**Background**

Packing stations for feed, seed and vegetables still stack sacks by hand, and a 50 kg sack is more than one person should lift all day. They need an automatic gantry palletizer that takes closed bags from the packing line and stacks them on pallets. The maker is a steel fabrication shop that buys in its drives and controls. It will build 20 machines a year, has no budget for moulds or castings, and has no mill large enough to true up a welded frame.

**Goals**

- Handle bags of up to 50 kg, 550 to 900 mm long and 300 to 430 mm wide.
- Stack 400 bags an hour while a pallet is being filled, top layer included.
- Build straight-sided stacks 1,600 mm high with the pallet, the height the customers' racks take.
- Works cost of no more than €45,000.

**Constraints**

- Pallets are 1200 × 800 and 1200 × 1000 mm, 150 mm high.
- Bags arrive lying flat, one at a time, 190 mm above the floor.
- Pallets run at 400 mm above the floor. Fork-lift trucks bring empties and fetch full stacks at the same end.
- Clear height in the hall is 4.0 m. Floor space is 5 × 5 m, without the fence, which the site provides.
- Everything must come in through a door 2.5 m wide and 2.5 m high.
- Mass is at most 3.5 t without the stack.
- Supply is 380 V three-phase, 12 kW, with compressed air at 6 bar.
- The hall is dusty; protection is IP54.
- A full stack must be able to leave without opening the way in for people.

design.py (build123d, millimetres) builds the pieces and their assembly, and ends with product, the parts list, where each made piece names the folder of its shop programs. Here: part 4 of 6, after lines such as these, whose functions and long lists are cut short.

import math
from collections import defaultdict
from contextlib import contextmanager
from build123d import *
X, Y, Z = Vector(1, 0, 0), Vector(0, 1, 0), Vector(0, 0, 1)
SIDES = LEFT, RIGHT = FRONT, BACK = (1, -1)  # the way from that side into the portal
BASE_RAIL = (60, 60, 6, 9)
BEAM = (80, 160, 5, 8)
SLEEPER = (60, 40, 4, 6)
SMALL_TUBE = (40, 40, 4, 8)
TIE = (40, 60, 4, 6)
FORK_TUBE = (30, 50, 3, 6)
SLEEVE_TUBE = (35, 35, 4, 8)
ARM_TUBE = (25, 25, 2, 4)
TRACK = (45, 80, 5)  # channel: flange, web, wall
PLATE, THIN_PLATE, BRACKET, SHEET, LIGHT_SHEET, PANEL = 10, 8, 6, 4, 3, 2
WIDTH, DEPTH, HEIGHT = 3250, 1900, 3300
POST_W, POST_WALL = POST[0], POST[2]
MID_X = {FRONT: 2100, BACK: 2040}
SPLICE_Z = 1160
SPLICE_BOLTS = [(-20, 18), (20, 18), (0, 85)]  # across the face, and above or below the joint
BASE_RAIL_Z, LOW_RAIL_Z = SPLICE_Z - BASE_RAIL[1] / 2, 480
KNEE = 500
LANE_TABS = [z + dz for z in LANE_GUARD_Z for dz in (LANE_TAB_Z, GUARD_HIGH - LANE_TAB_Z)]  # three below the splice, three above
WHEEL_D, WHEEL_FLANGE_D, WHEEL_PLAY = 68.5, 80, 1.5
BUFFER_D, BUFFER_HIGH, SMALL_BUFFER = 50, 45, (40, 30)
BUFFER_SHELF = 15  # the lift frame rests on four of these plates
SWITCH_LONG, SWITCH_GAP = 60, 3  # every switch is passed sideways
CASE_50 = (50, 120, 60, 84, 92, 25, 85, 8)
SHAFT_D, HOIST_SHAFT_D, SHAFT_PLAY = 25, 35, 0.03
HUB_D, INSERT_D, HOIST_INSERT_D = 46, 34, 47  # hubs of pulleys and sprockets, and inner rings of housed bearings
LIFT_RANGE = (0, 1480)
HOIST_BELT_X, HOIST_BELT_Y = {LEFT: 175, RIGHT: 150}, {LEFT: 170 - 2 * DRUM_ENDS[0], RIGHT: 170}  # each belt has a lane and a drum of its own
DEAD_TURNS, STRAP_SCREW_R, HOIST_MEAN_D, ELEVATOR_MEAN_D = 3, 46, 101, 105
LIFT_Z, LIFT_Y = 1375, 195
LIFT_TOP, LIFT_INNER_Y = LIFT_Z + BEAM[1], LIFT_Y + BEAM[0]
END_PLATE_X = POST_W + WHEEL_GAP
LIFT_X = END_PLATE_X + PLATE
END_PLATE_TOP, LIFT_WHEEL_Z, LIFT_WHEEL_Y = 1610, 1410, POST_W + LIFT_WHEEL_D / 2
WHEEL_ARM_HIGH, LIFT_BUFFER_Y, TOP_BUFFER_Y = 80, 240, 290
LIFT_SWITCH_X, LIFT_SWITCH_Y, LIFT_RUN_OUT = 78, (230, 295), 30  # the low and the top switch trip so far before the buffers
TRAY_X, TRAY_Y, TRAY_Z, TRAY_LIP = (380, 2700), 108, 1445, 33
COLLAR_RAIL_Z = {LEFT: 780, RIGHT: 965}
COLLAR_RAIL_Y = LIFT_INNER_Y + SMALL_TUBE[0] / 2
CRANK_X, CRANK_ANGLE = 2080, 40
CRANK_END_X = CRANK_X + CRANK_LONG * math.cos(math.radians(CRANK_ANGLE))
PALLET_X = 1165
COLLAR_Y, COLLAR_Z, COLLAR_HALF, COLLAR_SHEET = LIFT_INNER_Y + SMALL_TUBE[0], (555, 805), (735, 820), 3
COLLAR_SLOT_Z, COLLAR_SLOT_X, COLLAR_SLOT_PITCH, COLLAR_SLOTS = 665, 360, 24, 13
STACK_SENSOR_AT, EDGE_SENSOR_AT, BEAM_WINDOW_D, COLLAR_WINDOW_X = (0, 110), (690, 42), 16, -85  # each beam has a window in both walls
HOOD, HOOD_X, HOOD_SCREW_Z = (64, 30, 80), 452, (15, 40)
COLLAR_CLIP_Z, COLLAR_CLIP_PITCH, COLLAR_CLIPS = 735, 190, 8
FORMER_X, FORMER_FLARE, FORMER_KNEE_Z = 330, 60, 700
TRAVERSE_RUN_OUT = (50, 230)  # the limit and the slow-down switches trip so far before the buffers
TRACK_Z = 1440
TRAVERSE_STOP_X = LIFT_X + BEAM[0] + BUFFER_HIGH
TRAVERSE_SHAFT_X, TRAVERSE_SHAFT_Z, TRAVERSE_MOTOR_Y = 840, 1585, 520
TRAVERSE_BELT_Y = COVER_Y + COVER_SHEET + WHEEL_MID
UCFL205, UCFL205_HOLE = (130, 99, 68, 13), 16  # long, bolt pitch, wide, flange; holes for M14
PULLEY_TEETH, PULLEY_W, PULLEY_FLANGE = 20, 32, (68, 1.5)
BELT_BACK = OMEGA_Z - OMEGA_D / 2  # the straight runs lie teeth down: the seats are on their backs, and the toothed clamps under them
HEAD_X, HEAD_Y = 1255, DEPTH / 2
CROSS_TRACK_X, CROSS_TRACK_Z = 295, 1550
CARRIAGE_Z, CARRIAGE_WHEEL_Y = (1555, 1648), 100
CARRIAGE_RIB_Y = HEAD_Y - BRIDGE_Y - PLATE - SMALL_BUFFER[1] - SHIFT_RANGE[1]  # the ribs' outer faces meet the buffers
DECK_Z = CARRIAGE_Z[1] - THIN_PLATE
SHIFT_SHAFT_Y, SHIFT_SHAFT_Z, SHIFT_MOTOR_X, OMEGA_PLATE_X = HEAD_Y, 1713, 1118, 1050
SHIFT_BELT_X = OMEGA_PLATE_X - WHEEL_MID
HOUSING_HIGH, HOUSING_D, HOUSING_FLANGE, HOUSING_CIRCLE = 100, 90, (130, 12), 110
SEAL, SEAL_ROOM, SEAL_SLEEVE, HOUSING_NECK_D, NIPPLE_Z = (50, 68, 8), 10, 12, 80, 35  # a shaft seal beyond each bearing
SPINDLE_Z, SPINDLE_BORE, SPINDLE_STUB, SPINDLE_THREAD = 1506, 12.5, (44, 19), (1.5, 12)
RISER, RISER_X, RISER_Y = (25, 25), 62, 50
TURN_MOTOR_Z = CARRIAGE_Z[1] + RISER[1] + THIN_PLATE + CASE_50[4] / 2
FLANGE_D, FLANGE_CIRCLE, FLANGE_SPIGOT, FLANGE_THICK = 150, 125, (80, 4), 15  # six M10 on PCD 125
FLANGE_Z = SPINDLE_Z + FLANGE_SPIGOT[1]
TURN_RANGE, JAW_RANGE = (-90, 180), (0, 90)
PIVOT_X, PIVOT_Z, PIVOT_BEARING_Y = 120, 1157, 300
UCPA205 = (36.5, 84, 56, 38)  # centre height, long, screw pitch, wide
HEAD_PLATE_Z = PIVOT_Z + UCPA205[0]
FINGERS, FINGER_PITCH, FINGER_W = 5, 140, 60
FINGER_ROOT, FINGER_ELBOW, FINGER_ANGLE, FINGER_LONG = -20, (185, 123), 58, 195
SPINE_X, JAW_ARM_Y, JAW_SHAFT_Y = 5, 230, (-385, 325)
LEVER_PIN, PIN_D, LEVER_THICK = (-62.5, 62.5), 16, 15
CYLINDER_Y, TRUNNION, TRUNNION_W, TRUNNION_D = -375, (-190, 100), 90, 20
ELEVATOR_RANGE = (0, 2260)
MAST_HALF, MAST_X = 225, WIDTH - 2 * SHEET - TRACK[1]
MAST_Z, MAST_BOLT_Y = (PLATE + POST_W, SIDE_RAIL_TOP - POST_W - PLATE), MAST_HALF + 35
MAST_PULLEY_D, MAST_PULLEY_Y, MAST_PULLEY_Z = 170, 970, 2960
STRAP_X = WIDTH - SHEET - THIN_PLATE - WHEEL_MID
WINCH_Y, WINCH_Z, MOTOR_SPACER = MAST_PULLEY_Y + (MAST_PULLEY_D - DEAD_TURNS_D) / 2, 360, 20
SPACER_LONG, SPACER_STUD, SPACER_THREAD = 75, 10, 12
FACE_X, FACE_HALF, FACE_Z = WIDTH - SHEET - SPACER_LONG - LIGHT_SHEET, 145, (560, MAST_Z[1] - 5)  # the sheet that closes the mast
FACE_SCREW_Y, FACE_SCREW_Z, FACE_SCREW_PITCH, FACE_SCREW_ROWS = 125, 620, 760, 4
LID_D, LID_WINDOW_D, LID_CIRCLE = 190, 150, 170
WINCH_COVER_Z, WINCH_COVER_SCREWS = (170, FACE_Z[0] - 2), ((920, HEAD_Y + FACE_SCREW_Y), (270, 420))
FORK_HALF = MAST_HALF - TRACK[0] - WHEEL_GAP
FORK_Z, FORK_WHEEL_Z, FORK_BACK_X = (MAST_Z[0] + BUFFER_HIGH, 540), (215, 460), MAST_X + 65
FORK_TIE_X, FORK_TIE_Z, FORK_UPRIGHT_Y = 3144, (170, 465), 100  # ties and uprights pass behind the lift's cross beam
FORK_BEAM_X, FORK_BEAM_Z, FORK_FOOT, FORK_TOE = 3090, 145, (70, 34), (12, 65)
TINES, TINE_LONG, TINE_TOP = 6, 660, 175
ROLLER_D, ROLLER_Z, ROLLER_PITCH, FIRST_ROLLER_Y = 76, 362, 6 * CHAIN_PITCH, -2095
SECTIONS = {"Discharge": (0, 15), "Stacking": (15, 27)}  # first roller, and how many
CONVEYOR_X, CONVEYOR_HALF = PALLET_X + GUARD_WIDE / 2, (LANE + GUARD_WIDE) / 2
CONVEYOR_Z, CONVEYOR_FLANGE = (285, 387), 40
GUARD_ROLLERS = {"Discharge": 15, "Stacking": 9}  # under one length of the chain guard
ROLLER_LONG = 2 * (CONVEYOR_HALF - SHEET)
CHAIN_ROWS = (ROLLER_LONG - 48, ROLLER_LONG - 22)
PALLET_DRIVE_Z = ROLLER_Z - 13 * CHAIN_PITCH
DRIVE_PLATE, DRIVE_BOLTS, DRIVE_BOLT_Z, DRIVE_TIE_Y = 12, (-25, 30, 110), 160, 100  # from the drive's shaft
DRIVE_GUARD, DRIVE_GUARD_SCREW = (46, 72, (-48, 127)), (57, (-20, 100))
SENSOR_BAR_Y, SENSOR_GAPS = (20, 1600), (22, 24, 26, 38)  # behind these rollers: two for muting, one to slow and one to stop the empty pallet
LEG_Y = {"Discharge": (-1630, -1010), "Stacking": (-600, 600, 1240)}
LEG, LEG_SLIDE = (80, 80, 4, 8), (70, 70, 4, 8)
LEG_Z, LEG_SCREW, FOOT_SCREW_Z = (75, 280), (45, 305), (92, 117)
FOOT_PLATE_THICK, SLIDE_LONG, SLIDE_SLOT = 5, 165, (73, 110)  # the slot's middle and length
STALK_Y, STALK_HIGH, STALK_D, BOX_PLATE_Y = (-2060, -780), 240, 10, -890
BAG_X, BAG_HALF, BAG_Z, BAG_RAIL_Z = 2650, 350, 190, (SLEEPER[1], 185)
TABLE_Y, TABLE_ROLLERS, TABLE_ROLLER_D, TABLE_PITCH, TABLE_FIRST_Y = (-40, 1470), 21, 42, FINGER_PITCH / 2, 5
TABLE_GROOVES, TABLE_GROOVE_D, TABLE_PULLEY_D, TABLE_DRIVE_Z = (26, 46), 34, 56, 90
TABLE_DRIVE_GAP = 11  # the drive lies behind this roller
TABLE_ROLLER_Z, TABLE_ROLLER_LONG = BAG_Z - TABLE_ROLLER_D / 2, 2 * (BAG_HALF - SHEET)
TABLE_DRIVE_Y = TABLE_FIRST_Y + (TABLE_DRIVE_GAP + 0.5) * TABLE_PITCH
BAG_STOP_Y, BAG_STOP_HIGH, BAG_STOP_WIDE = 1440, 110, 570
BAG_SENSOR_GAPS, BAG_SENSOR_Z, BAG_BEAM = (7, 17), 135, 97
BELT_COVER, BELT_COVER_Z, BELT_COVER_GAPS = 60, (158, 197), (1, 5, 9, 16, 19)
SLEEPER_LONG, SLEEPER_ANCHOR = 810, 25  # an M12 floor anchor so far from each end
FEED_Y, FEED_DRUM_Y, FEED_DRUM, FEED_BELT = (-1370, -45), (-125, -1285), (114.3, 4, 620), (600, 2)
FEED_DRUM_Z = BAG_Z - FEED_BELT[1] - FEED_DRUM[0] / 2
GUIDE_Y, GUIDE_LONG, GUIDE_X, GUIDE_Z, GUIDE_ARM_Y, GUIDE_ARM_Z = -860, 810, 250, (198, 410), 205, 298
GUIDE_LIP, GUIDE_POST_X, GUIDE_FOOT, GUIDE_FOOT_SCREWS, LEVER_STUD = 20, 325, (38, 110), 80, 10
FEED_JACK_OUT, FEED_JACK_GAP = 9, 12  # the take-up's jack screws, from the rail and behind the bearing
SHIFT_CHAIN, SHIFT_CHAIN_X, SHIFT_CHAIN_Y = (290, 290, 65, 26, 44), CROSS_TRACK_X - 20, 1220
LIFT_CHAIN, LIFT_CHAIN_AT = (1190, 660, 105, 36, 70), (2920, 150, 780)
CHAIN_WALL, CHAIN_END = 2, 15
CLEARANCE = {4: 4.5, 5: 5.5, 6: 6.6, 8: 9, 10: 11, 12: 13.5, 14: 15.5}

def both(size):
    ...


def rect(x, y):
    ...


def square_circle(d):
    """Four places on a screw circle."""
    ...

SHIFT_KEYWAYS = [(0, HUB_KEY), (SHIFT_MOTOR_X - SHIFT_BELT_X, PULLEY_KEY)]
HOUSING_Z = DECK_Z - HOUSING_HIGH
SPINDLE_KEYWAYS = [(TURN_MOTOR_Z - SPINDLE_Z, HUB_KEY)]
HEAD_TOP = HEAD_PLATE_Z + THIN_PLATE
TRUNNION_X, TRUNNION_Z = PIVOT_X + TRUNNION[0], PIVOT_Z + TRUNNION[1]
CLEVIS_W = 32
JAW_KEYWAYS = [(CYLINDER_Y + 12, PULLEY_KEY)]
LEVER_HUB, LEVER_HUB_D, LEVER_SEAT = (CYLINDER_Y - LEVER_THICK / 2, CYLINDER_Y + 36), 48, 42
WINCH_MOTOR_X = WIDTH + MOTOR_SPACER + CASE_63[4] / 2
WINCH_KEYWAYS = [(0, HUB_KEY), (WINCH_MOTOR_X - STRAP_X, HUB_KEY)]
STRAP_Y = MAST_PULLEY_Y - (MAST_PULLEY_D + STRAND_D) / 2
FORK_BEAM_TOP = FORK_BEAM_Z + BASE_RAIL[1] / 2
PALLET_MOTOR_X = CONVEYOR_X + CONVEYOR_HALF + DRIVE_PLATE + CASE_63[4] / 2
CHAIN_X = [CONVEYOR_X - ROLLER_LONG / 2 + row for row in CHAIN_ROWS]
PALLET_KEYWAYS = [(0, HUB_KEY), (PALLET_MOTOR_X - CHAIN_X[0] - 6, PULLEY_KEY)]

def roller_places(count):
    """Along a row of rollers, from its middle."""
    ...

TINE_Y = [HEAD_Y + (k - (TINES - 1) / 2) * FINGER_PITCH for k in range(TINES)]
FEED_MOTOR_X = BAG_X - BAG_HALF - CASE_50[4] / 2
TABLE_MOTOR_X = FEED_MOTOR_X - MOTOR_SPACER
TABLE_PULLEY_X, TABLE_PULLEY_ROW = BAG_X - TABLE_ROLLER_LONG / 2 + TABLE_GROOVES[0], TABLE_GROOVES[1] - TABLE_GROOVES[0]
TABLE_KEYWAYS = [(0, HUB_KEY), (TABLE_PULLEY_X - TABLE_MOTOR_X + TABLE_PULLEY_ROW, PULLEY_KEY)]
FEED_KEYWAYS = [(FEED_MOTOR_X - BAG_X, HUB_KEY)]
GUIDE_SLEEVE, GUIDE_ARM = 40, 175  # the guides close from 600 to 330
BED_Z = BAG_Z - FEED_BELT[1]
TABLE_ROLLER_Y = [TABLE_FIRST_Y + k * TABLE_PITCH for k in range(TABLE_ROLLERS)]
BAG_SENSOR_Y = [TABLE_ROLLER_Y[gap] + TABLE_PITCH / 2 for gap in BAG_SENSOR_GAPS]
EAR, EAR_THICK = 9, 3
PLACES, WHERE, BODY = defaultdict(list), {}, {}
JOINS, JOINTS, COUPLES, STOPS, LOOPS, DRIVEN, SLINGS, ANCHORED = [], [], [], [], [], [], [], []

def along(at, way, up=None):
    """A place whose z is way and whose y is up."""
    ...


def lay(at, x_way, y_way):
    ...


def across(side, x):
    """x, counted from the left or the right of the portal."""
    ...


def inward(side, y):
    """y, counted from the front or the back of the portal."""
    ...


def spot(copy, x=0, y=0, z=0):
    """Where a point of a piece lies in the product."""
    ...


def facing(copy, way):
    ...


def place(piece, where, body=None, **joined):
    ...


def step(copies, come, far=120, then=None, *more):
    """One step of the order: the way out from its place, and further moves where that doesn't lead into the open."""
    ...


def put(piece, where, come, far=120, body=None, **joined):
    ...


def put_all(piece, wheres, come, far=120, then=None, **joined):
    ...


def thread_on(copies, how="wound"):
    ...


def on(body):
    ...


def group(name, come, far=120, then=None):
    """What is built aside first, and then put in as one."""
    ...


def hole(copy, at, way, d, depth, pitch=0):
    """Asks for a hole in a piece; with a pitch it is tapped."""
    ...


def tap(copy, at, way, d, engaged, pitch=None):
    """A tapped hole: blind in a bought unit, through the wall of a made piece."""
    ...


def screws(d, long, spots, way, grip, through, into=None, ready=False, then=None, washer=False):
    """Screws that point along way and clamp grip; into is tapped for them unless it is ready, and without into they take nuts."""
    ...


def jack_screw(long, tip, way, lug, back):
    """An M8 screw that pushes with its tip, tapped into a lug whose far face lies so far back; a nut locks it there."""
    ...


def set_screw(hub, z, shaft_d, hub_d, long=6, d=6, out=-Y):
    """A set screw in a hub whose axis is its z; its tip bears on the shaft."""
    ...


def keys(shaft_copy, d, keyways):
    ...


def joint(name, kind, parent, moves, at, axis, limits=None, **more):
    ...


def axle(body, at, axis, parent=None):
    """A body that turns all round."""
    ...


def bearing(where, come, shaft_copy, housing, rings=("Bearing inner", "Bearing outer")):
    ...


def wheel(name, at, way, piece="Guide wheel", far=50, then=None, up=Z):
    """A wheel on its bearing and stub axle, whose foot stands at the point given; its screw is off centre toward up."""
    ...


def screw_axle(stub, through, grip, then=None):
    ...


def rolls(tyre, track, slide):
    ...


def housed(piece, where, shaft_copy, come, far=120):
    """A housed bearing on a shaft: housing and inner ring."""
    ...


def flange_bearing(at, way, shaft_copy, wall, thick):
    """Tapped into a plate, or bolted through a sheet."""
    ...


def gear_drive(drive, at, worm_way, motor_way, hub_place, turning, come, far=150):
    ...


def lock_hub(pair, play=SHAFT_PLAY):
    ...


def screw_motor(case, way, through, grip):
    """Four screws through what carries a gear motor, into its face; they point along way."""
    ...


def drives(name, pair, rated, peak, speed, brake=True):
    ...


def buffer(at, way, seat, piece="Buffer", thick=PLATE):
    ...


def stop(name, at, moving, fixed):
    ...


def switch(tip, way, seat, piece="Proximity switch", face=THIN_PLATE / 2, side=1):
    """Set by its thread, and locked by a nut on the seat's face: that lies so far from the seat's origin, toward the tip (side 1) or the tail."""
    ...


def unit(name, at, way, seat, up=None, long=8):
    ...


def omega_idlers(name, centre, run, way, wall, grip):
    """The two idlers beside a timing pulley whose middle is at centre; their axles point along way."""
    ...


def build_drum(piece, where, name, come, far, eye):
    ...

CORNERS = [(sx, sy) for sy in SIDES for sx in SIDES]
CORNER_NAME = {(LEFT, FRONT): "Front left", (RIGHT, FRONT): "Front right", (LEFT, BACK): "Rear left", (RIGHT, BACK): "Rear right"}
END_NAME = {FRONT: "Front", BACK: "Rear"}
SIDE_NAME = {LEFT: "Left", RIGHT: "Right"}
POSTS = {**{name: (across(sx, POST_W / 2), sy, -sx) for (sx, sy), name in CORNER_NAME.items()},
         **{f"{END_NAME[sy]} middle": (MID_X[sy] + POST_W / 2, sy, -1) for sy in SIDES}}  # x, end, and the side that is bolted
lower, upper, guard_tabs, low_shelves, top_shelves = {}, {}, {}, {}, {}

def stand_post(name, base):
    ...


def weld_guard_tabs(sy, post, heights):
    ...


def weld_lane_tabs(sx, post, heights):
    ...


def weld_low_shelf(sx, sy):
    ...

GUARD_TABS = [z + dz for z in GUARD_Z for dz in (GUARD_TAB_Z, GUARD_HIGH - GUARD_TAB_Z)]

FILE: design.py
for sy in SIDES:
    with group(f"{END_NAME[sy].lower()} left leg", Z):
        stand_post(CORNER_NAME[LEFT, sy], "Left base plate")
        weld_guard_tabs(sy, lower[CORNER_NAME[LEFT, sy]], GUARD_TABS[:-1])
        if sy == FRONT:
            weld_lane_tabs(LEFT, lower["Front left"], LANE_TABS[:3])
        weld_low_shelf(LEFT, sy)

# The base of the pick-up bay, with the elevator's mast
MAST_MID_X = MAST_X + TRACK[1] / 2
with group("base frame", Z):
    for name in ("Front middle", "Rear middle", "Front right", "Rear right"):
        stand_post(name, "Base plate")
    bay_posts = {sy: [lower[f"{END_NAME[sy]} middle"], lower[CORNER_NAME[RIGHT, sy]]] for sy in SIDES}
    right_legs = [posts[1] for posts in bay_posts.values()]
    weld_lane_tabs(RIGHT, lower["Front middle"], LANE_TABS[:3])
    base_rails = {(sy, z): put(f"{END_NAME[sy]} base rail", along((MID_X[sy] + POST_W, inward(sy, BASE_RAIL[0] / 2), z), X), -Y * sy, weld=bay_posts[sy])
                  for sy, z in ((FRONT, BASE_RAIL_Z), (BACK, BASE_RAIL_Z), (BACK, LOW_RAIL_Z))}
    sill = put("Sill", along((WIDTH - POST_W / 2, POST_W, PLATE + POST_W / 2), Y), X, weld=right_legs)
    mast_back = put("Mast back", Pos(WIDTH, HEAD_Y, MAST_Z[0]), X, weld=[sill])
    mast_tracks = {sy: put("Mast track", along((MAST_MID_X, HEAD_Y - sy * MAST_HALF, MAST_Z[0]), Z, Y * sy), -X, weld=[sill, mast_back]) for sy in SIDES}
    mast_cap = put("Mast cap", Pos(WIDTH - POST_W / 2, HEAD_Y, MAST_Z[1] + PLATE / 2), Z, weld=[mast_back, *mast_tracks.values()])
    pulley_pad = put("Pulley pad", along((WIDTH - SHEET - THIN_PLATE / 2, MAST_PULLEY_Y, MAST_PULLEY_Z), X), -X, weld=[mast_back])
    FORK_STOP = Vector(MAST_MID_X, HEAD_Y + FORK_HALF - 15, FORK_Z[1] + ELEVATOR_RANGE[1] + BUFFER_HIGH)
    fork_shelf = put("Fork buffer shelf", lay((WIDTH - SHEET, FORK_STOP.Y, FORK_STOP.Z + PLATE / 2), -X, Y), -X, weld=[mast_back])
    for sy, leg in zip(SIDES, right_legs):
        weld_low_shelf(RIGHT, sy)
        rail = put("Side base rail", along((WIDTH - BASE_RAIL[0] / 2, inward(sy, POST_W), BASE_RAIL_Z), Y * sy), X, weld=[leg, mast_back])
        knee_at = (WIDTH - BASE_RAIL[0] / 2, inward(sy, POST_W), SPLICE_Z - BASE_RAIL[1] - KNEE)
        put("Knee brace", along(knee_at, (Y * sy + Z).normalized(), (Z - Y * sy).normalized()), X, weld=[leg, rail])
    low_tab = put("Low switch tab", lay((across(RIGHT, LIFT_SWITCH_X), LIFT_SWITCH_Y[0], spot(low_shelves[RIGHT, FRONT]).Z + BUFFER_SHELF / 2), Z, Y), Z,
                  weld=[low_shelves[RIGHT, FRONT]])

# The elevator: a gear motor behind the mast winds a strap, which runs over the top pulley and lifts the fork
fork_buffers = [buffer((FORK_STOP.X, FORK_STOP.Y, MAST_Z[0]), Z, sill), buffer(FORK_STOP, -Z, fork_shelf)]
winch_place = along((WINCH_MOTOR_X, WINCH_Y, WINCH_Z), -X)
with group("winch drive", X, 200):
    with on("winch"):
        winch_shaft = put("Winch shaft", winch_place, X)
        keys(winch_shaft, SHAFT_D, WINCH_KEYWAYS)
    winch_motor = gear_drive("Elevator", winch_place.position, Z, Y, winch_place, "winch", X)
    lock_hub(winch_motor)
    spacer = put("Gearbox spacer", along((WIDTH, WINCH_Y, WINCH_Z), X), -X, 160)
screw_motor(winch_motor[0], X, [mast_back, spacer], SHEET + MOTOR_SPACER)
with on("winch"):
    build_drum("Winch drum", along((STRAP_X, WINCH_Y, WINCH_Z), -X), "winch drum", -X, 120, 90)
axle("winch", winch_place.position, X)
stub, _ = wheel("mast pulley", Vector(WIDTH - SHEET - THIN_PLATE, MAST_PULLEY_Y, MAST_PULLEY_Z), -X, "Mast pulley")
screw_axle(stub, [mast_back, pulley_pad], SHEET + THIN_PLATE)


def roller_row(name, piece, rails, x, ys, z, long, screw):
    """Rollers whose axles are screwed between two rails."""
    rollers = []
    for k, y in enumerate(ys):
        where = along((x, y, z), X)
        rollers.append((place(piece, where, f"{name} roller {k + 1}"), place(f"{piece} axle", where)))
        step(rollers[-1], Z, 100)
        axle(f"{name} roller {k + 1}", where.position, X)
    for rail, way, end in zip(rails, (X, -X), (0, long)):
        for _, rod in rollers:
            tap(rod, spot(rod, z=end), way, screw, 16)
        screws(screw, 20, [spot(rod, z=end) - way * SHEET for _, rod in rollers], way, SHEET, [rail], rollers[0][1], True)
    return [shell for shell, _ in rollers]


def belted(follower, driver, band):
    COUPLES.append({"follows": BODY[follower], "drive": BODY[driver], "between": [follower, driver], "belt": band})


def weld_bag_frame(kind, sleeper_ys):
    sleepers = put_all("Sleeper", [along((BAG_X - SLEEPER_LONG / 2, y, SLEEPER[1] / 2), X) for y in sleeper_ys], Z)
    for z in (SLEEPER_ANCHOR, SLEEPER_LONG - SLEEPER_ANCHOR):
        hole(sleepers[0], spot(sleepers[0], 0, SLEEPER[1] / 2, z), -Z, CLEARANCE[12], SLEEPER[1])
    ANCHORED.extend(sleepers)
    return [put(f"{SIDE_NAME[sx]} {kind} rail", Pos(BAG_X - sx * BAG_HALF, 0, 0), Z, weld=sleepers) for sx in SIDES]


# The pick-up table: ribbed belts run from the drive to two rollers, and on from roller to roller
with group("pick-up table", Z, 400):
    table_rails = weld_bag_frame("table", (TABLE_Y[0] + 200, TABLE_Y[1] - 220))
    put("Bag stop", Pos(BAG_X, BAG_STOP_Y, BAG_Z), Z, weld=table_rails)
    table_rollers = roller_row("table", "Table roller", table_rails, BAG_X - TABLE_ROLLER_LONG / 2, TABLE_ROLLER_Y, TABLE_ROLLER_Z, TABLE_ROLLER_LONG, 8)
    table_place = along((TABLE_MOTOR_X, TABLE_DRIVE_Y, TABLE_DRIVE_Z), X)
    with group("table drive", -X):
        table_shaft = put("Table shaft", table_place, X, body="table drive")
        keys(table_shaft, SHAFT_D, TABLE_KEYWAYS)
        table_motor = gear_drive("Table", table_place.position, Z, Y, table_place, "table drive", -X)
        lock_hub(table_motor)
        spacer = put("Table spacer", along((BAG_X - BAG_HALF, TABLE_DRIVE_Y, TABLE_DRIVE_Z), -X), X)
    screw_motor(table_motor[0], -X, [table_rails[0], spacer], SHEET + MOTOR_SPACER)
    table_pulley = put("Table pulley", along((TABLE_PULLEY_X, TABLE_DRIVE_Y, TABLE_DRIVE_Z), X), X, 70, "table drive")
    set_screw(table_pulley, TABLE_PULLEY_ROW + 15, SHAFT_D - SHAFT_PLAY, HUB_D, 10, out=X)
    axle("table drive", table_place.position, X)
    bands = []
    for row, run in enumerate((table_rollers[TABLE_DRIVE_GAP::-1], table_rollers[TABLE_DRIVE_GAP + 1:])):
        start = spot(table_pulley, z=row * TABLE_PULLEY_ROW)
        toward = (spot(run[0], z=TABLE_GROOVES[row]) - start).normalized()
        bands.append(place("Table drive belt", lay(start, toward, X.cross(toward))))
        belted(run[0], table_pulley, bands[-1])
        for k, (driver, follower) in enumerate(zip(run, run[1:]), row + 1):
            bands.append(place("Table belt", WHERE[driver if row else follower] * Pos(0, 0, TABLE_GROOVES[k % 2])))
            belted(follower, driver, bands[-1])
    thread_on(bands)
    belt_cover = put("Table belt cover", Pos(BAG_X - TABLE_ROLLER_LONG / 2, 0, 0), Z, 60)
    screws(4, 6, [(BAG_X - BAG_HALF, TABLE_ROLLER_Y[gap] + TABLE_PITCH / 2, TABLE_ROLLER_Z) for gap in BELT_COVER_GAPS], X, SHEET, [table_rails[0]], belt_cover)
    bag_sensors = []
    for y in BAG_SENSOR_Y:
        for sx, rail in zip(SIDES, table_rails):
            bag_sensors.append(put("Bag sensor", along((BAG_X - sx * BAG_HALF, y, BAG_SENSOR_Z), -X * sx), -X * sx, 90))
            screws(4, 8, [spot(bag_sensors[-1], 0, z, EAR_THICK) for z in both(24)], X * sx, EAR_THICK, [bag_sensors[-1]], rail)
drives("table drive", table_motor, 10, 18, 840, False)

# The fork's tines sink between the table's rollers
with on("fork"):
    fork_wheels = {}
    for sy in SIDES:
        for z, press in zip(FORK_WHEEL_Z, SIDES):
            x = MAST_MID_X + press * (TRACK[1] / 2 - TRACK[2] - WHEEL_D / 2)
            fork_wheels[sy, z] = wheel(f"fork wheel {len(fork_wheels) + 1}", Vector(x, HEAD_Y - sy * FORK_HALF, z), -Y * sy, far=-32, then=-X * 100)
            rolls(fork_wheels[sy, z][1], mast_tracks[sy], "elevator")
    with group("fork", Z, 300, -X * 250):
        fork_beam = put("Fork beam", along((FORK_BEAM_X, TINE_Y[0] - 20, FORK_BEAM_Z), Y), Z)
        fork_sides = {sy: put("Fork side", lay((0, HEAD_Y - sy * (FORK_HALF - PLATE / 2), 0), X, Z), X, weld=[fork_beam]) for sy in SIDES}
        fork_ties = put_all("Fork tie", [along((FORK_TIE_X, HEAD_Y - FORK_HALF + PLATE, z), Y) for z in FORK_TIE_Z], X, weld=list(fork_sides.values()))
        put_all("Fork upright", [Pos(FORK_TIE_X, HEAD_Y + y, FORK_TIE_Z[0] + FORK_TUBE[1] / 2) for y in both(2 * FORK_UPRIGHT_Y)], X, weld=fork_ties)
        for sy, side in fork_sides.items():
            put("Fork foot", lay((FORK_BEAM_X + 15, HEAD_Y - sy * FORK_HALF, FORK_BEAM_TOP), -Y * sy, Z), Z, weld=[fork_beam, side])
        put("Strap eye", along((FORK_TIE_X + FORK_TUBE[0] / 2, STRAP_Y, FORK_TIE_Z[1]), X), X, weld=fork_ties[1:])
        put_all("Tine", [lay((FORK_BEAM_X - BASE_RAIL[0] / 2, y, TINE_TOP), X, Z) for y in TINE_Y], -X, weld=[fork_beam])
    for (sy, z), (stub, _) in fork_wheels.items():
        screw_axle(stub, [fork_sides[sy]], PLATE, Z * 100 - X * 200 if z == FORK_WHEEL_Z[0] else Z * 120)
cover_spots = [(WIDTH - SHEET, y, z) for y, z in rect(*WINCH_COVER_SCREWS)]
face_spots = [(WIDTH - SHEET, HEAD_Y + y, FACE_SCREW_Z + k * FACE_SCREW_PITCH) for k in range(FACE_SCREW_ROWS) for y in both(2 * FACE_SCREW_Y)]
for piece, y, spots, way_out in (("Winch cover", 0, cover_spots, (7, Z * 340, -X * 200)), ("Mast face", HEAD_Y, face_spots, (120,))):
    for at in spots:
        tap(mast_back, Vector(at), X, 6, SHEET)
    spacers = put_all("Hexagon spacer", [along(at, -X) for at in spots], -X, 150)
    mast_face = place(piece, lay((FACE_X + LIGHT_SHEET / 2, y, 0), Y, Z))
    step([mast_face], -X, *way_out)
    screws(6, 10, [spot(one, z=SPACER_LONG + LIGHT_SHEET) for one in spacers], X, LIGHT_SHEET, [mast_face], spacers[0], True)
lid = put("Mast lid", along((FACE_X - LIGHT_SHEET / 2, MAST_PULLEY_Y, MAST_PULLEY_Z), X), -X, 40)
screws(5, 6, [spot(lid, x, y, -LIGHT_SHEET / 2) for x, y in square_circle(LID_CIRCLE)], X, LIGHT_SHEET, [lid], mast_face)
joint("elevator", "slide", "frame", "fork", (MAST_MID_X, HEAD_Y, FORK_WHEEL_Z[0]), Z, ELEVATOR_RANGE, after={"lift": LIFT_RANGE[1]})
for at, end in zip(ELEVATOR_RANGE, fork_buffers):
    stop("elevator", at, fork_sides[BACK], end)
COUPLES.append({"follows": "winch", "drive": "elevator", "cable": True, "ratio": -360 / math.pi / ELEVATOR_MEAN_D})
drives("elevator", winch_motor, 1160, 1940, 770)
fork_switches = [switch((FORK_BACK_X + SWITCH_GAP, spot(fork_sides[BACK]).Y, z), -X, mast_back, face=0, side=-1)
                 for z in (FORK_Z[0] + 40, FORK_Z[1] + ELEVATOR_RANGE[1] - 30)]

# The feed belt, with its two adjustable guides
with group("feed conveyor", Z, 400):
    feed_rails = weld_bag_frame("feed", (FEED_Y[0] + 200, FEED_Y[1] - 280))
    bed = put("Slider bed", Pos(BAG_X, sum(FEED_DRUM_Y) / 2, BED_Z), Z, weld=feed_rails)
    jack_lugs, jack_y = [], FEED_DRUM_Y[1] + UCFL205[0] / 2
    for sx, rail in zip(SIDES, feed_rails):
        jack_lugs.append(put("Jack lug", lay((BAG_X - sx * BAG_HALF, jack_y + FEED_JACK_GAP + PLATE / 2, FEED_DRUM_Z), -X * sx, Z), -X * sx, weld=[rail]))
    sleeves = defaultdict(list)
    for sx, dy in ((sx, dy) for sx in SIDES for dy in both(2 * GUIDE_ARM_Y)):
        with group(f"guide stand {len(PLACES['Guide foot']) + 1}", Z):
            foot = put("Guide foot", Pos(BAG_X - sx * GUIDE_POST_X, GUIDE_Y + dy, BED_Z + SHEET / 2), Z)
            post = put("Guide post", WHERE[foot] * Pos(0, 0, SHEET / 2), Z, weld=[foot])
            mouth = (BAG_X - sx * (GUIDE_POST_X - GUIDE_SLEEVE / 2), GUIDE_Y + dy, GUIDE_ARM_Z)
            sleeves[sx].append(put("Guide sleeve", along(mouth, -X * sx), Z, weld=[post]))
        screws(5, 8, [spot(foot, 0, y, SHEET / 2) for y in both(GUIDE_FOOT_SCREWS)], -Z, SHEET, [foot], bed)
    feed_drums = []
    for end, y in zip(("Head", "Tail"), FEED_DRUM_Y):
        where, body = along((BAG_X, y, FEED_DRUM_Z), X), f"{end.lower()} drum"
        with on(body), group(body, Z, 150):
            rod = put(f"{end} drum shaft", where, Z)
            feed_drums.append(place("Feed drum", where))
            for z in both(FEED_DRUM[2] - 3 * BRACKET):
                put("Feed drum disc", where * Pos(0, 0, z), X * z / abs(z), 200, weld=[rod, feed_drums[-1]])
            step([feed_drums[-1]], X, 800)
        axle(body, where.position, X)
        flange_bearing(Vector(BAG_X + BAG_HALF, y, FEED_DRUM_Z), X, rod, feed_rails[1], SHEET)
        if end == "Tail":
            flange_bearing(Vector(BAG_X - BAG_HALF, y, FEED_DRUM_Z), -X, rod, feed_rails[0], SHEET)
        else:
            keys(rod, SHAFT_D, FEED_KEYWAYS)
            feed_motor = gear_drive("Feed", (FEED_MOTOR_X, y, FEED_DRUM_Z), -Y, Z, along((FEED_MOTOR_X, y, FEED_DRUM_Z), X), body, -X)
            screw_motor(feed_motor[0], -X, [feed_rails[0]], SHEET)
            lock_hub(feed_motor)
    feed_belt = place("Feed belt", along((BAG_X, FEED_DRUM_Y[1], FEED_DRUM_Z), X))
    thread_on([feed_belt])
    belted(feed_drums[1], feed_drums[0], feed_belt)
    for lug in jack_lugs:  # together they tension the belt, and one alone tracks it
        jack_screw(40, spot(lug, FEED_JACK_OUT) - Y * (FEED_JACK_GAP + PLATE / 2), -Y, lug, FEED_JACK_GAP + PLATE)
    arm_z = GUIDE_ARM_Z - SLEEVE_TUBE[1] / 2 + SLEEVE_TUBE[2] + ARM_TUBE[1] / 2
    for sx in SIDES:
        with group(f"{SIDE_NAME[sx].lower()} bag guide", X * sx, GUIDE_ARM - 30):
            guide = put("Bag guide", lay((BAG_X - sx * GUIDE_X, GUIDE_Y, 0), X * sx, Y * sx), Z)
            put_all("Guide arm", [along((BAG_X - sx * (GUIDE_X + LIGHT_SHEET), spot(sleeve).Y, arm_z), -X * sx) for sleeve in sleeves[sx]], -X * sx,
                    weld=[guide])
        for sleeve in sleeves[sx]:
            top = spot(sleeve, 0, SLEEVE_TUBE[1] / 2, GUIDE_SLEEVE / 2)
            tap(sleeve, top, -Z, 8, SLEEVE_TUBE[2])
            put("Clamp lever", Pos(top.X, top.Y, arm_z + ARM_TUBE[1] / 2 + LEVER_STUD), Z, 20)
drives("head drum", feed_motor, 26, 45, 420, False)

# The pallet conveyor: chains run from roller to roller under a guard
pallet_motors, pallet_sensors = {}, []
for section, (first, count) in SECTIONS.items():
    name, middle = section.lower(), FIRST_ROLLER_Y + (first + (count - 1) / 2) * ROLLER_PITCH
    trestles, ties = [], []
    with group(f"{name} conveyor", Z, 450):
        for y in LEG_Y[section]:
            with group(f"trestle {len(PLACES['Leg tie']) + 1}", Z):
                tie = put("Leg tie", along((CONVEYOR_X - CONVEYOR_HALF - SHEET + LEG[0], y, LEG_Z[1] - TIE[1] / 2 - 5), X), Z)
                legs = [put("Conveyor leg", lay((CONVEYOR_X - sx * (CONVEYOR_HALF + SHEET - LEG[0] / 2), y, LEG_Z[0]), X * sx, Y * sx), -X * sx, weld=[tie])
                        for sx in SIDES]
                ties.append(tie)
                trestles.append([put("Leg head", along(spot(leg, (SHEET - LEG[0]) / 2, 0, LEG_Z[1] - LEG_Z[0]), facing(leg, X)), Z, weld=[leg])
                                 for leg in legs])
            for leg in legs:
                floor = WHERE[leg] * Pos(0, (LEG_SLIDE[1] - LEG[1]) / 2 + LEG[2], -LEG_Z[0])
                with group(f"foot {len(PLACES['Leg slide']) + 1}", -Z):
                    ANCHORED.append(put("Foot plate", floor * Pos(0, 0, FOOT_PLATE_THICK / 2), Z))
                    put("Leg slide", floor * Pos(0, 0, FOOT_PLATE_THICK) * Rot(0, 0, 180), Z, weld=ANCHORED[-1:])
                spots, way, walls = [spot(leg, 0, -LEG[1] / 2, z - LEG_Z[0]) for z in FOOT_SCREW_Z], facing(leg, Y), LEG[2] + LEG_SLIDE[2]
                bar = put("Leg clamp bar", along((spots[0] + spots[1]) / 2 + way * (walls + THIN_PLATE / 2), way), Z, 220)
                screws(8, 16, spots, way, walls, [leg], bar)
        rails = [put(f"{SIDE_NAME[sx]} {name} rail", lay((CONVEYOR_X - sx * CONVEYOR_HALF, middle, CONVEYOR_Z[0]), X * sx, Y * sx), Z) for sx in SIDES]
        for heads in trestles:
            for head, rail in zip(heads, rails):
                screws(8, 12, [spot(head, x, LEG_SCREW[1] - LEG_Z[1], -SHEET / 2) for x in both(2 * LEG_SCREW[0])], facing(head, Z), SHEET, [head], rail)
        if section == "Stacking":  # four sensors look up between the rollers, at the pallet's middle runner
            bar_z = spot(ties[0]).Z + (TIE[1] + SMALL_TUBE[1]) / 2
            bar = put("Sensor bar", along((PALLET_X, SENSOR_BAR_Y[0], bar_z), Y), Z)
            for tie in ties[1:]:
                screws(8, 45, [(PALLET_X, spot(tie).Y, bar_z + SMALL_TUBE[1] / 2)], -Z, SMALL_TUBE[1], [bar], tie)
            gap_sensors = [switch((PALLET_X, FIRST_ROLLER_Y + (gap + 0.5) * ROLLER_PITCH, bar_z + SWITCH_LONG / 2), Z, bar, "Gap sensor", SMALL_TUBE[1] / 2)
                           for gap in SENSOR_GAPS]
        rollers = roller_row(name, "Pallet roller", rails, CONVEYOR_X - ROLLER_LONG / 2, [middle + y for y in roller_places(count)], ROLLER_Z, ROLLER_LONG, 10)
        links = [place("Roller chain", WHERE[roller] * Pos(0, 0, CHAIN_ROWS[(k + (first == 0)) % 2])) for k, roller in enumerate(rollers[:-1])]
        way = 1 if first == 0 else -1  # from the driven end
        rollers, links = rollers[::way], links[::way]
        where, body = along((PALLET_MOTOR_X, spot(rollers[0]).Y, PALLET_DRIVE_Z), -X), f"{name} drive"
        wall = Vector(CONVEYOR_X + CONVEYOR_HALF, where.position.Y, PALLET_DRIVE_Z)
        with group(body, -Z, 150):
            rod = put("Pallet shaft", where, X, body=body)
            keys(rod, SHAFT_D, PALLET_KEYWAYS)
            pallet_motors[section] = gear_drive("Pallet", where.position, -Z, Y * way, where, body, X)
            lock_hub(pallet_motors[section])
            with group(f"{name} drive bracket", -X, 150):
                hanger = put("Pallet motor plate", lay(wall + X * DRIVE_PLATE / 2, Y * way, Z), -X)
                tie = put("Drive tie", along((wall.X, wall.Y + way * DRIVE_TIE_Y, CONVEYOR_Z[0] - TIE[1] / 2), -X), -X, weld=[hanger])
            screw_motor(pallet_motors[section][0], X, [hanger], DRIVE_PLATE)
        screws(10, 25, [wall + Vector(DRIVE_PLATE, way * y, DRIVE_BOLT_Z) for y in DRIVE_BOLTS], -X, DRIVE_PLATE + SHEET, [hanger, rails[1]])
        screws(8, 80, [spot(tie, 0, -TIE[1] / 2, 2 * CONVEYOR_HALF - 24)], Z, TIE[1] + SHEET, [tie, rails[0]])
        sprocket = put("Sprocket", along((CHAIN_X[0], where.position.Y, PALLET_DRIVE_Z), X), -X, 60, body)
        set_screw(sprocket, 17, SHAFT_D - SHAFT_PLAY, HUB_D, 10, out=X)
        axle(body, where.position, X)
        links.insert(0, place("Drive chain", lay(spot(sprocket), Z, -Y)))
        thread_on(links)
        for follower, driver, link in zip(rollers, [sprocket, *rollers], links):
            belted(follower, driver, link)
        drive_guard = put("Drive guard", Pos(wall), -X, 90)
        screws(5, 10, [spot(drive_guard, -PANEL, y, z) for y, z in rect(both(2 * DRIVE_GUARD_SCREW[0]), DRIVE_GUARD_SCREW[1])], X, PANEL, [drive_guard], hanger)
        covered = GUARD_ROLLERS[section]
        for k, y in enumerate(roller_places(count // covered)[::way]):
            where = Pos(wall.X, middle + covered * y, ROLLER_Z)
            if k:
                cover = put(f"{section} guard", where, Z, 130)
            else:
                with group(f"{name} guard", Z, 130):
                    cover = put(f"{section} guard", where, Z)
                    put("Guard end", lay(spot(cover, 0, -way * (covered * ROLLER_PITCH - 1 - PANEL) / 2), X, Z), -Y * way, weld=[cover])
            screws(6, 8, [spot(cover, PANEL, at + ROLLER_PITCH / 2, 0) for at in roller_places(covered)[1::5][:3]], -X, PANEL, [cover], rails[1])
        if section == "Discharge":
            near = CONVEYOR_X - CONVEYOR_HALF
            for y in STALK_Y:
                with group(f"stalk {len(pallet_sensors) + 1}", -X, 50):
                    foot = put("Stalk foot", along((near - SHEET / 2, y, CONVEYOR_Z[0] + 28), X), Z)
                    stalk = put("Sensor stalk", Pos(near - SHEET - STALK_D / 2, y, CONVEYOR_Z[0] + 16), -X, weld=[foot])
                screws(8, 12, [spot(foot, x, 0, -SHEET / 2) for x in both(76)], X, SHEET, [foot], rails[0])
                pallet_sensors.append(put("Pallet sensor", WHERE[stalk] * Pos(0, 0, STALK_HIGH) * Rot(0, 0, 90), Z, 40))
                set_screw(pallet_sensors[-1], -11, STALK_D, 22, out=-X)
            box_plate = put("Box plate", along((near - SHEET / 2, BOX_PLATE_Y, 215), X), -X, 50)
            screws(8, 12, [spot(box_plate, x, 90, -SHEET / 2) for x in both(40)], X, SHEET, [box_plate], rails[0])
            conveyor_box = unit("Junction box", spot(box_plate, z=-SHEET / 2), -X, box_plate)
    drives(body, pallet_motors[section], 110, 190, 280, False)

# Buffers and a switch under the lift frame, and the plates that splice the posts
low_buffers = {corner: buffer((across(corner[0], END_PLATE_X + PLATE / 2), inward(corner[1], LIFT_BUFFER_Y), spot(shelf).Z + BUFFER_SHELF / 2), Z, shelf,
                              thick=BUFFER_SHELF) for corner, shelf in low_shelves.items()}
LIFT_SWITCH_TIP = across(RIGHT, END_PLATE_X - SWITCH_GAP)
low_switch = switch((LIFT_SWITCH_TIP, LIFT_SWITCH_Y[0], COLLAR_RAIL_Z[RIGHT] - WHEEL_ARM_HIGH / 2 + LIFT_RUN_OUT), -X, low_tab)
fishplates = []


def splice(level, posts):
    for name, way, fishplate in fishplates:
        face = spot(fishplate) - way * (PLATE / 2 + POST_WALL)
        screws(10, 20, [face + Z.cross(way) * u + Z * level * z for u, z in SPLICE_BOLTS], way, POST_WALL, [posts[name]], fishplate)


for name, (x, sy, bolted) in POSTS.items():
    for way in (Y * sy, -X * bolted):
        at = Vector(x, inward(sy, POST_W / 2), SPLICE_Z) - way * (POST_W / 2 - POST_WALL - PLATE / 2)
        fishplates.append((name, way, put("Fishplate", along(at, way), Z)))
splice(-1, lower)


def weld_lift_frame():
    beams = {sy: put("Lift beam", along((LIFT_X, inward(sy, LIFT_Y + BEAM[0] / 2), LIFT_Z + BEAM[1] / 2), X), Z) for sy in SIDES}
    cross = {sx: put("Lift cross beam", along((across(sx, LIFT_X + BEAM[0] / 2), LIFT_INNER_Y, LIFT_Z + BEAM[1] / 2), Y), Z, 200, weld=list(beams.values()))
             for sx in SIDES}
    tracks = {sy: put("Bridge track", along((across(sy, LIFT_X + BEAM[0]), inward(sy, LIFT_INNER_Y), TRACK_Z + TRACK[1] / 2), X * sy, Y * sy), Y * sy,
                      weld=[beams[sy]]) for sy in SIDES}
    ends, lugs, seats, arms, rails = {}, {}, {}, {}, {}
    for sx, sy in CORNERS:
        ends[sx, sy] = put("Lift end plate", lay((across(sx, END_PLATE_X + PLATE / 2), inward(sy, LIFT_Y), LIFT_Z), Y * sy, Z), -X * sx, weld=[beams[sy]])
        if sx == LEFT:
            lugs[sx, sy] = put("Hanger boss", Pos(HOIST_BELT_X[sx], inward(sy, HOIST_BELT_Y[sx]), LIFT_TOP), Z, weld=[beams[sy]])
        else:
            lugs[sx, sy] = put("Hanger lug", lay((across(sx, LIFT_X), inward(sy, LIFT_Y), LIFT_TOP - 15), X * sx, -Y * sy), -Y * sy, weld=[beams[sy], ends[sx, sy]])
        seat_at = (across(sx, LIFT_X), inward(sy, TRAVERSE_BELT_Y), TRAVERSE_SHAFT_Z + BELT_BACK + THIN_PLATE / 2)
        seats[sx, sy] = put("Belt seat" if sx == LEFT else "Tension seat", lay(seat_at, X * sx, Y * sx), X * sx, weld=[ends[sx, sy]])
    slope = Vector(math.cos(math.radians(CRANK_ANGLE)), 0, math.sin(math.radians(CRANK_ANGLE)))
    for sy in SIDES:
        y = inward(sy, COLLAR_RAIL_Y)
        hangers = {sx: put(f"{SIDE_NAME[sx]} hanger", along((across(sx, LIFT_X + SMALL_TUBE[0] / 2), y, LIFT_Z), -Z), -Z, weld=[cross[sx]]) for sx in SIDES}
        rails[sy] = put("Collar rail", along((LIFT_X, y, COLLAR_RAIL_Z[LEFT]), X), -Z, weld=[hangers[LEFT]])
        raised = put("Collar raised rail", along((CRANK_END_X, y, COLLAR_RAIL_Z[RIGHT]), X, -Z), -Z, weld=[hangers[RIGHT]])
        put("Collar crank", along((CRANK_X, y, COLLAR_RAIL_Z[LEFT]), slope, slope.cross(Y)), -Y * sy, weld=[rails[sy], raised])
        for sx, rail in zip(SIDES, (rails[sy], raised)):
            arms[sx, sy] = put("Wheel arm", lay((across(sx, END_PLATE_X + PLATE / 2), inward(sy, LIFT_WHEEL_Y), COLLAR_RAIL_Z[sx]), Y * sy, Z), -X * sx,
                               weld=[hangers[sx], rail])
    put("Collar cross rail", along((LIFT_X + SMALL_TUBE[0] / 2 + 10, COLLAR_Y, COLLAR_RAIL_Z[LEFT]), Y), -Z, weld=list(rails.values()))
    tray = put("Chain tray", Pos(TRAY_X[0], LIFT_Y, TRAY_Z), -Y, weld=[beams[FRONT]])
    chain_x, _, chain_z = LIFT_CHAIN_AT
    tab_at = (chain_x - LIFT_CHAIN[2] + LIFT_CHAIN[3] / 2 + BRACKET / 2, LIFT_Y, chain_z + LIFT_CHAIN[1] - CHAIN_END)
    chain_tab = put("Lift chain tab", lay(tab_at, -Y, Z), -Y, weld=[beams[FRONT]])
    switch_tabs = put_all("Switch tab", [lay((across(sx, TRAVERSE_STOP_X + run_out), DEPTH - LIFT_INNER_Y, LIFT_Z + 20), -Y, X)
                                         for sx in SIDES for run_out in TRAVERSE_RUN_OUT], -Y, weld=[beams[BACK]])
    return cross, tracks, ends, lugs, seats, arms, rails, tray, chain_tab, switch_tabs, beams[FRONT]

def fit_collar(rails):
    with group("collar", -Z, 300):
        walls = {sy: put("Collar side", lay((PALLET_X, inward(sy, COLLAR_Y), COLLAR_Z[0]), X * sy, Y * sy), Z) for sy in SIDES}
        for sx in SIDES:
            put("Collar end", lay((PALLET_X - sx * (COLLAR_HALF[0] - 3), HEAD_Y, COLLAR_Z[0]), -X * sx, -Y * sx), -X * sx, weld=list(walls.values()))
    for sy, wall in walls.items():
        screws(8, 12, [spot(wall, x, COLLAR_SHEET, COLLAR_RAIL_Z[LEFT] - COLLAR_Z[0]) for x in (-700, -230, 230, 700)], -Y * sy,
               COLLAR_SHEET, [wall], rails[sy])
    for sx in SIDES:
        former = put("Former wall", lay((PALLET_X - sx * FORMER_X, HEAD_Y, COLLAR_Z[0]), -X * sx, -Y * sx), -Z, 260)
        for sy in SIDES:
            screws(8, 16, [(PALLET_X - sx * COLLAR_SLOT_X, inward(sy, COLLAR_Y), COLLAR_SLOT_Z)], Y * sy, COLLAR_SHEET + PANEL, [former], washer=True)
    sensors = []
    for sy, wall in walls.items():
        with group(f"{END_NAME[sy].lower()} sensor hood", -Z, 80):
            hood = put("Sensor hood", lay((HOOD_X, inward(sy, COLLAR_Y + COLLAR_SHEET), COLLAR_Z[0]), X * sy, Y * sy), Z)
            hooded = unit("Pallet edge sensor", spot(hood, 0, LIGHT_SHEET, -HOOD[2] / 2), Y * sy, hood, long=6)
        screws(5, 8, [spot(hood, 0, -COLLAR_SHEET, z) for z in HOOD_SCREW_Z], Y * sy, COLLAR_SHEET, [wall], hood)
        sensors.append([unit(name, spot(wall, x * sy, 0, z), -Y * sy, wall)
                        for name, (x, z) in (("Stack sensor", STACK_SENSOR_AT), ("Pallet edge sensor", EDGE_SENSOR_AT))] + [hooded])
        clips = [(PALLET_X + (k - (COLLAR_CLIPS - 1) / 2) * COLLAR_CLIP_PITCH, COLLAR_CLIP_Z, X) for k in range(COLLAR_CLIPS)] + [(HOOD_X, 640, Z)]
        put_all("Cable clip", [along((x, inward(sy, COLLAR_Y), z), -Y * sy, way) for x, z, way in clips], -Y * sy, 20, glue=[wall])
    return sensors


def build_jaw(side, head_plate):
    """One comb with its cylinder; the other is the same, turned half round the spindle."""
    name, u, v = f"{SIDE_NAME[-side].lower()} jaw", X * side, Y * side
    pivot = Vector(HEAD_X, HEAD_Y, PIVOT_Z) + u * PIVOT_X
    trunnion, pin = (pivot + u * a + Z * b + v * CYLINDER_Y for a, b in (TRUNNION, LEVER_PIN))
    aim = (pin - trunnion).normalized()
    cylinder = place("Cylinder barrel", lay(trunnion, v, aim.cross(v)), f"{name} cylinder"), place("Cylinder rod",
                                                                                                   lay(trunnion, v, aim.cross(v)), f"{name} rod")
    step(cylinder, -v, 30)
    bracket = put("Trunnion bracket", lay((trunnion.X, trunnion.Y - side * (TRUNNION_W + 1) / 2, HEAD_TOP), u, v), -v, 30)
    screws(8, 16, [spot(bracket, x, -32, BRACKET) for x in both(32)], -Z, BRACKET, [bracket], head_plate)
    with group(name, u, 200):
        with on(name):
            rod = put("Jaw shaft", along(pivot, v), Z)
            arms = [put("Jaw arm", lay(pivot + v * y, u, Z), v * y / abs(y), 200, weld=[rod]) for y in both(2 * JAW_ARM_Y)]
            reach = (FINGERS - 1) * FINGER_PITCH + FINGER_W
            spine = put("Jaw spine", along(pivot + u * SPINE_X + Z * (FINGER_ELBOW[1] - SMALL_TUBE[1] / 2) - v * reach / 2, v), Z, weld=arms)
            put_all("Finger", [lay(pivot + Z * FINGER_ELBOW[1] + v * (k - (FINGERS - 1) / 2) * FINGER_PITCH, u, v) for k in range(FINGERS)], Z, weld=[spine])
        blocks = [housed("Jaw bearing", along(pivot + v * s * PIVOT_BEARING_Y, -v * s, -Z), rod, v * s) for s in SIDES]
        for _, inner in blocks:
            set_screw(inner, 16, SHAFT_D - SHAFT_PLAY, INSERT_D, out=Y)
        keys(rod, SHAFT_D, JAW_KEYWAYS)
        with on(name), group(f"{name} lever", -v, 60):
            hub = put("Lever hub", WHERE[rod], v)
            out = (u * LEVER_PIN[0] + Z * LEVER_PIN[1]).normalized()
            put("Jaw lever", lay(pivot + v * CYLINDER_Y, out, v.cross(out)), -v, weld=[hub])
        set_screw(hub, CYLINDER_Y + 25, SHAFT_D - SHAFT_PLAY, LEVER_HUB_D, 12, 8)
    for s, (housing, _) in zip(SIDES, blocks):
        for x, aside in zip(both(UCPA205[2]), (-u * 20, v * s * 40)):
            screws(10, 20, [spot(housing, 0, -UCPA205[0] - THIN_PLATE) + u * x], -Z, THIN_PLATE, [head_plate], housing, then=aside)
    with on(f"{name} rod"):
        put("Clevis pin", along(pin, v), -v, 45)
        put("E clip", along(pin + v * CLEVIS_W / 2, v), Z, 30)
    joint(name, "hinge", "head", name, pivot, v, JAW_RANGE)
    joint(f"{name} cylinder", "hinge", "head", f"{name} cylinder", trunnion, v)
    joint(f"{name} rod", "slide", f"{name} cylinder", f"{name} rod", trunnion, aim, (-1, 126))
    LOOPS.append({"between": [f"{name} rod", name], "at": list(pin), "axis": list(v)})
    drives(name, cylinder, 95, 117, 200)
    return cylinder[0]


def build_head(spindle_flange):
    centre = Vector(HEAD_X, HEAD_Y)
    with group("head", -Z, 170):
        head_plate = put("Head plate", Pos(centre + Z * (HEAD_PLATE_Z + THIN_PLATE / 2)), Z)
        column = put("Head column", Pos(centre + Z * HEAD_TOP), Z, weld=[head_plate])
        flange = put("Head flange", Pos(centre + Z * FLANGE_Z), Z, weld=[column])
        put_all("Trunnion cheek", [lay(centre + Vector(s * TRUNNION_X, s * (CYLINDER_Y + (TRUNNION_W + 1 + BRACKET) / 2), TRUNNION_Z), X, Z) for s in SIDES],
                Z, weld=[head_plate])
        put_all("Head rib", [lay(centre + Z * HEAD_TOP, Y * s, Z) for s in SIDES], X, weld=[head_plate, column])
        barrels = [build_jaw(side, head_plate) for side in SIDES]
        valve = unit("Jaw valve", centre + Vector(38, -150, HEAD_TOP), Z, head_plate)
    circle = [centre + Vector(FLANGE_CIRCLE / 2, 0, FLANGE_Z - FLANGE_THICK).rotate(Axis.Z, 60 * k) for k in range(6)]
    for at in circle:
        screws(10, 30, [at], Z, FLANGE_THICK, [flange], spindle_flange, then=-Z * 130)
    return head_plate, barrels, valve


def build_carriage():
    centre = Vector(HEAD_X, HEAD_Y)
    with group("carriage", Z, 150):
        deck = put("Carriage", Pos(centre + Z * CARRIAGE_Z[1]), Z)
        ribs = put_all("Carriage rib", [lay((HEAD_X, HEAD_Y - sy * (CARRIAGE_RIB_Y - THIN_PLATE / 2), DECK_Z), X, Z) for sy in SIDES], -Z, weld=[deck])
        motor_plate = put("Shift motor plate", along((SHIFT_MOTOR_X + (CASE_50[4] + THIN_PLATE) / 2, SHIFT_SHAFT_Y, SHIFT_SHAFT_Z), X), Z, weld=[deck])
        omega_plate = put("Omega plate", along((OMEGA_PLATE_X + THIN_PLATE / 2, SHIFT_SHAFT_Y, SHIFT_SHAFT_Z), X), Z, weld=[deck])
        tow_arm = put("Shift tow arm", Pos(HEAD_X + CROSS_TRACK_X - 90, SHIFT_CHAIN_Y - SHIFT_CHAIN[1] + CHAIN_END, CARRIAGE_Z[1]), Z, weld=[deck])
        omega_idlers("shift", Vector(SHIFT_BELT_X, SHIFT_SHAFT_Y, SHIFT_SHAFT_Z), Y, -X, omega_plate, THIN_PLATE)
        where = along((SHIFT_MOTOR_X, SHIFT_SHAFT_Y, SHIFT_SHAFT_Z), -X)
        shift_motor = gear_drive("Shift", where.position, -Y, Z, along(where.position, X), "shift shaft", Z)
        screw_motor(shift_motor[0], -X, [motor_plate], THIN_PLATE)
        with on("shift shaft"):
            with group("shift shaft", -X, 200):
                keys(put("Shift shaft", where, X), SHAFT_D, SHIFT_KEYWAYS)
            lock_hub(shift_motor)
            pulley = put("Timing pulley", along((SHIFT_BELT_X, SHIFT_SHAFT_Y, SHIFT_SHAFT_Z), -X), -X, 60)
            set_screw(pulley, PULLEY_W / 2 + 6, SHAFT_D - SHAFT_PLAY, HUB_D, 10, out=X)
        axle("shift shaft", where.position, X)
        with group("spindle unit", -Z, 170):
            with on("head"):
                spindle = put("Spindle", Pos(centre + Z * SPINDLE_Z), Z)
                flange = put("Spindle flange", Pos(centre + Z * FLANGE_Z), -Z, weld=[spindle])
            with group("spindle housing", Z, 260):  # a tube through the upper seat presses the lower cone on to the spindle
                housing = put("Spindle housing", Pos(centre + Z * HOUSING_Z), Z)
                bearing(along(centre + Z * HOUSING_Z, Z), -Z, spindle, housing, ("Taper cone", "Taper cup"))
                put("Shaft seal", along(centre + Z * (HOUSING_Z - SEAL_ROOM + SEAL[2]), -Z), -Z, 45, press=[housing])
            bearing(along(centre + Z * DECK_Z, -Z), Z, spindle, housing, ("Taper cone", "Taper cup"))
            put("Seal sleeve", Pos(centre + Z * DECK_Z), Z, 150, "head")
            put("Shaft seal", Pos(centre + Z * (DECK_Z + SEAL_ROOM - SEAL[2])), Z, 150, press=[housing])
            put("Lock nut", Pos(centre + Z * (DECK_Z + SEAL_SLEEVE)), Z, 150, "head")
            nipple_at = spot(housing, 0, -HOUSING_D / 2, NIPPLE_Z)
            tap(housing, nipple_at, Y, 6, 6)
            put("Grease nipple", along(nipple_at, -Y), -Y, 20)
            keys(spindle, SHAFT_D, SPINDLE_KEYWAYS)
        screws(8, 20, [spot(deck, x, y) for x, y in square_circle(HOUSING_CIRCLE)], -Z, THIN_PLATE, [deck], housing)
        risers = put_all("Riser", [along(spot(deck, x, 0, RISER[1] / 2), Y) for x in both(2 * RISER_X)], Z, 60)
        with group("turn drive", Z):
            turn_plate = put("Turn motor plate", Pos(spot(deck, z=RISER[1] + THIN_PLATE / 2)), Z)
            turn_motor = gear_drive("Turn", centre + Z * TURN_MOTOR_Z, X, Y, along(centre + Z * TURN_MOTOR_Z, -Z), "head", Z)
            screw_motor(turn_motor[0], Z, [turn_plate], THIN_PLATE)
        lock_hub(turn_motor, 0)
        for riser in risers:
            screws(8, 40, [spot(riser, 0, -RISER[1] / 2 - THIN_PLATE, y) for y in both(2 * RISER_Y)], Z, THIN_PLATE + RISER[1], [deck, riser], turn_plate,
                   then=X * 1.5 * (spot(riser).X - HEAD_X))
        box = unit("Junction box", spot(deck, 145), Z, deck)
    return deck, ribs, tow_arm, shift_motor, pulley, turn_motor, flange, box
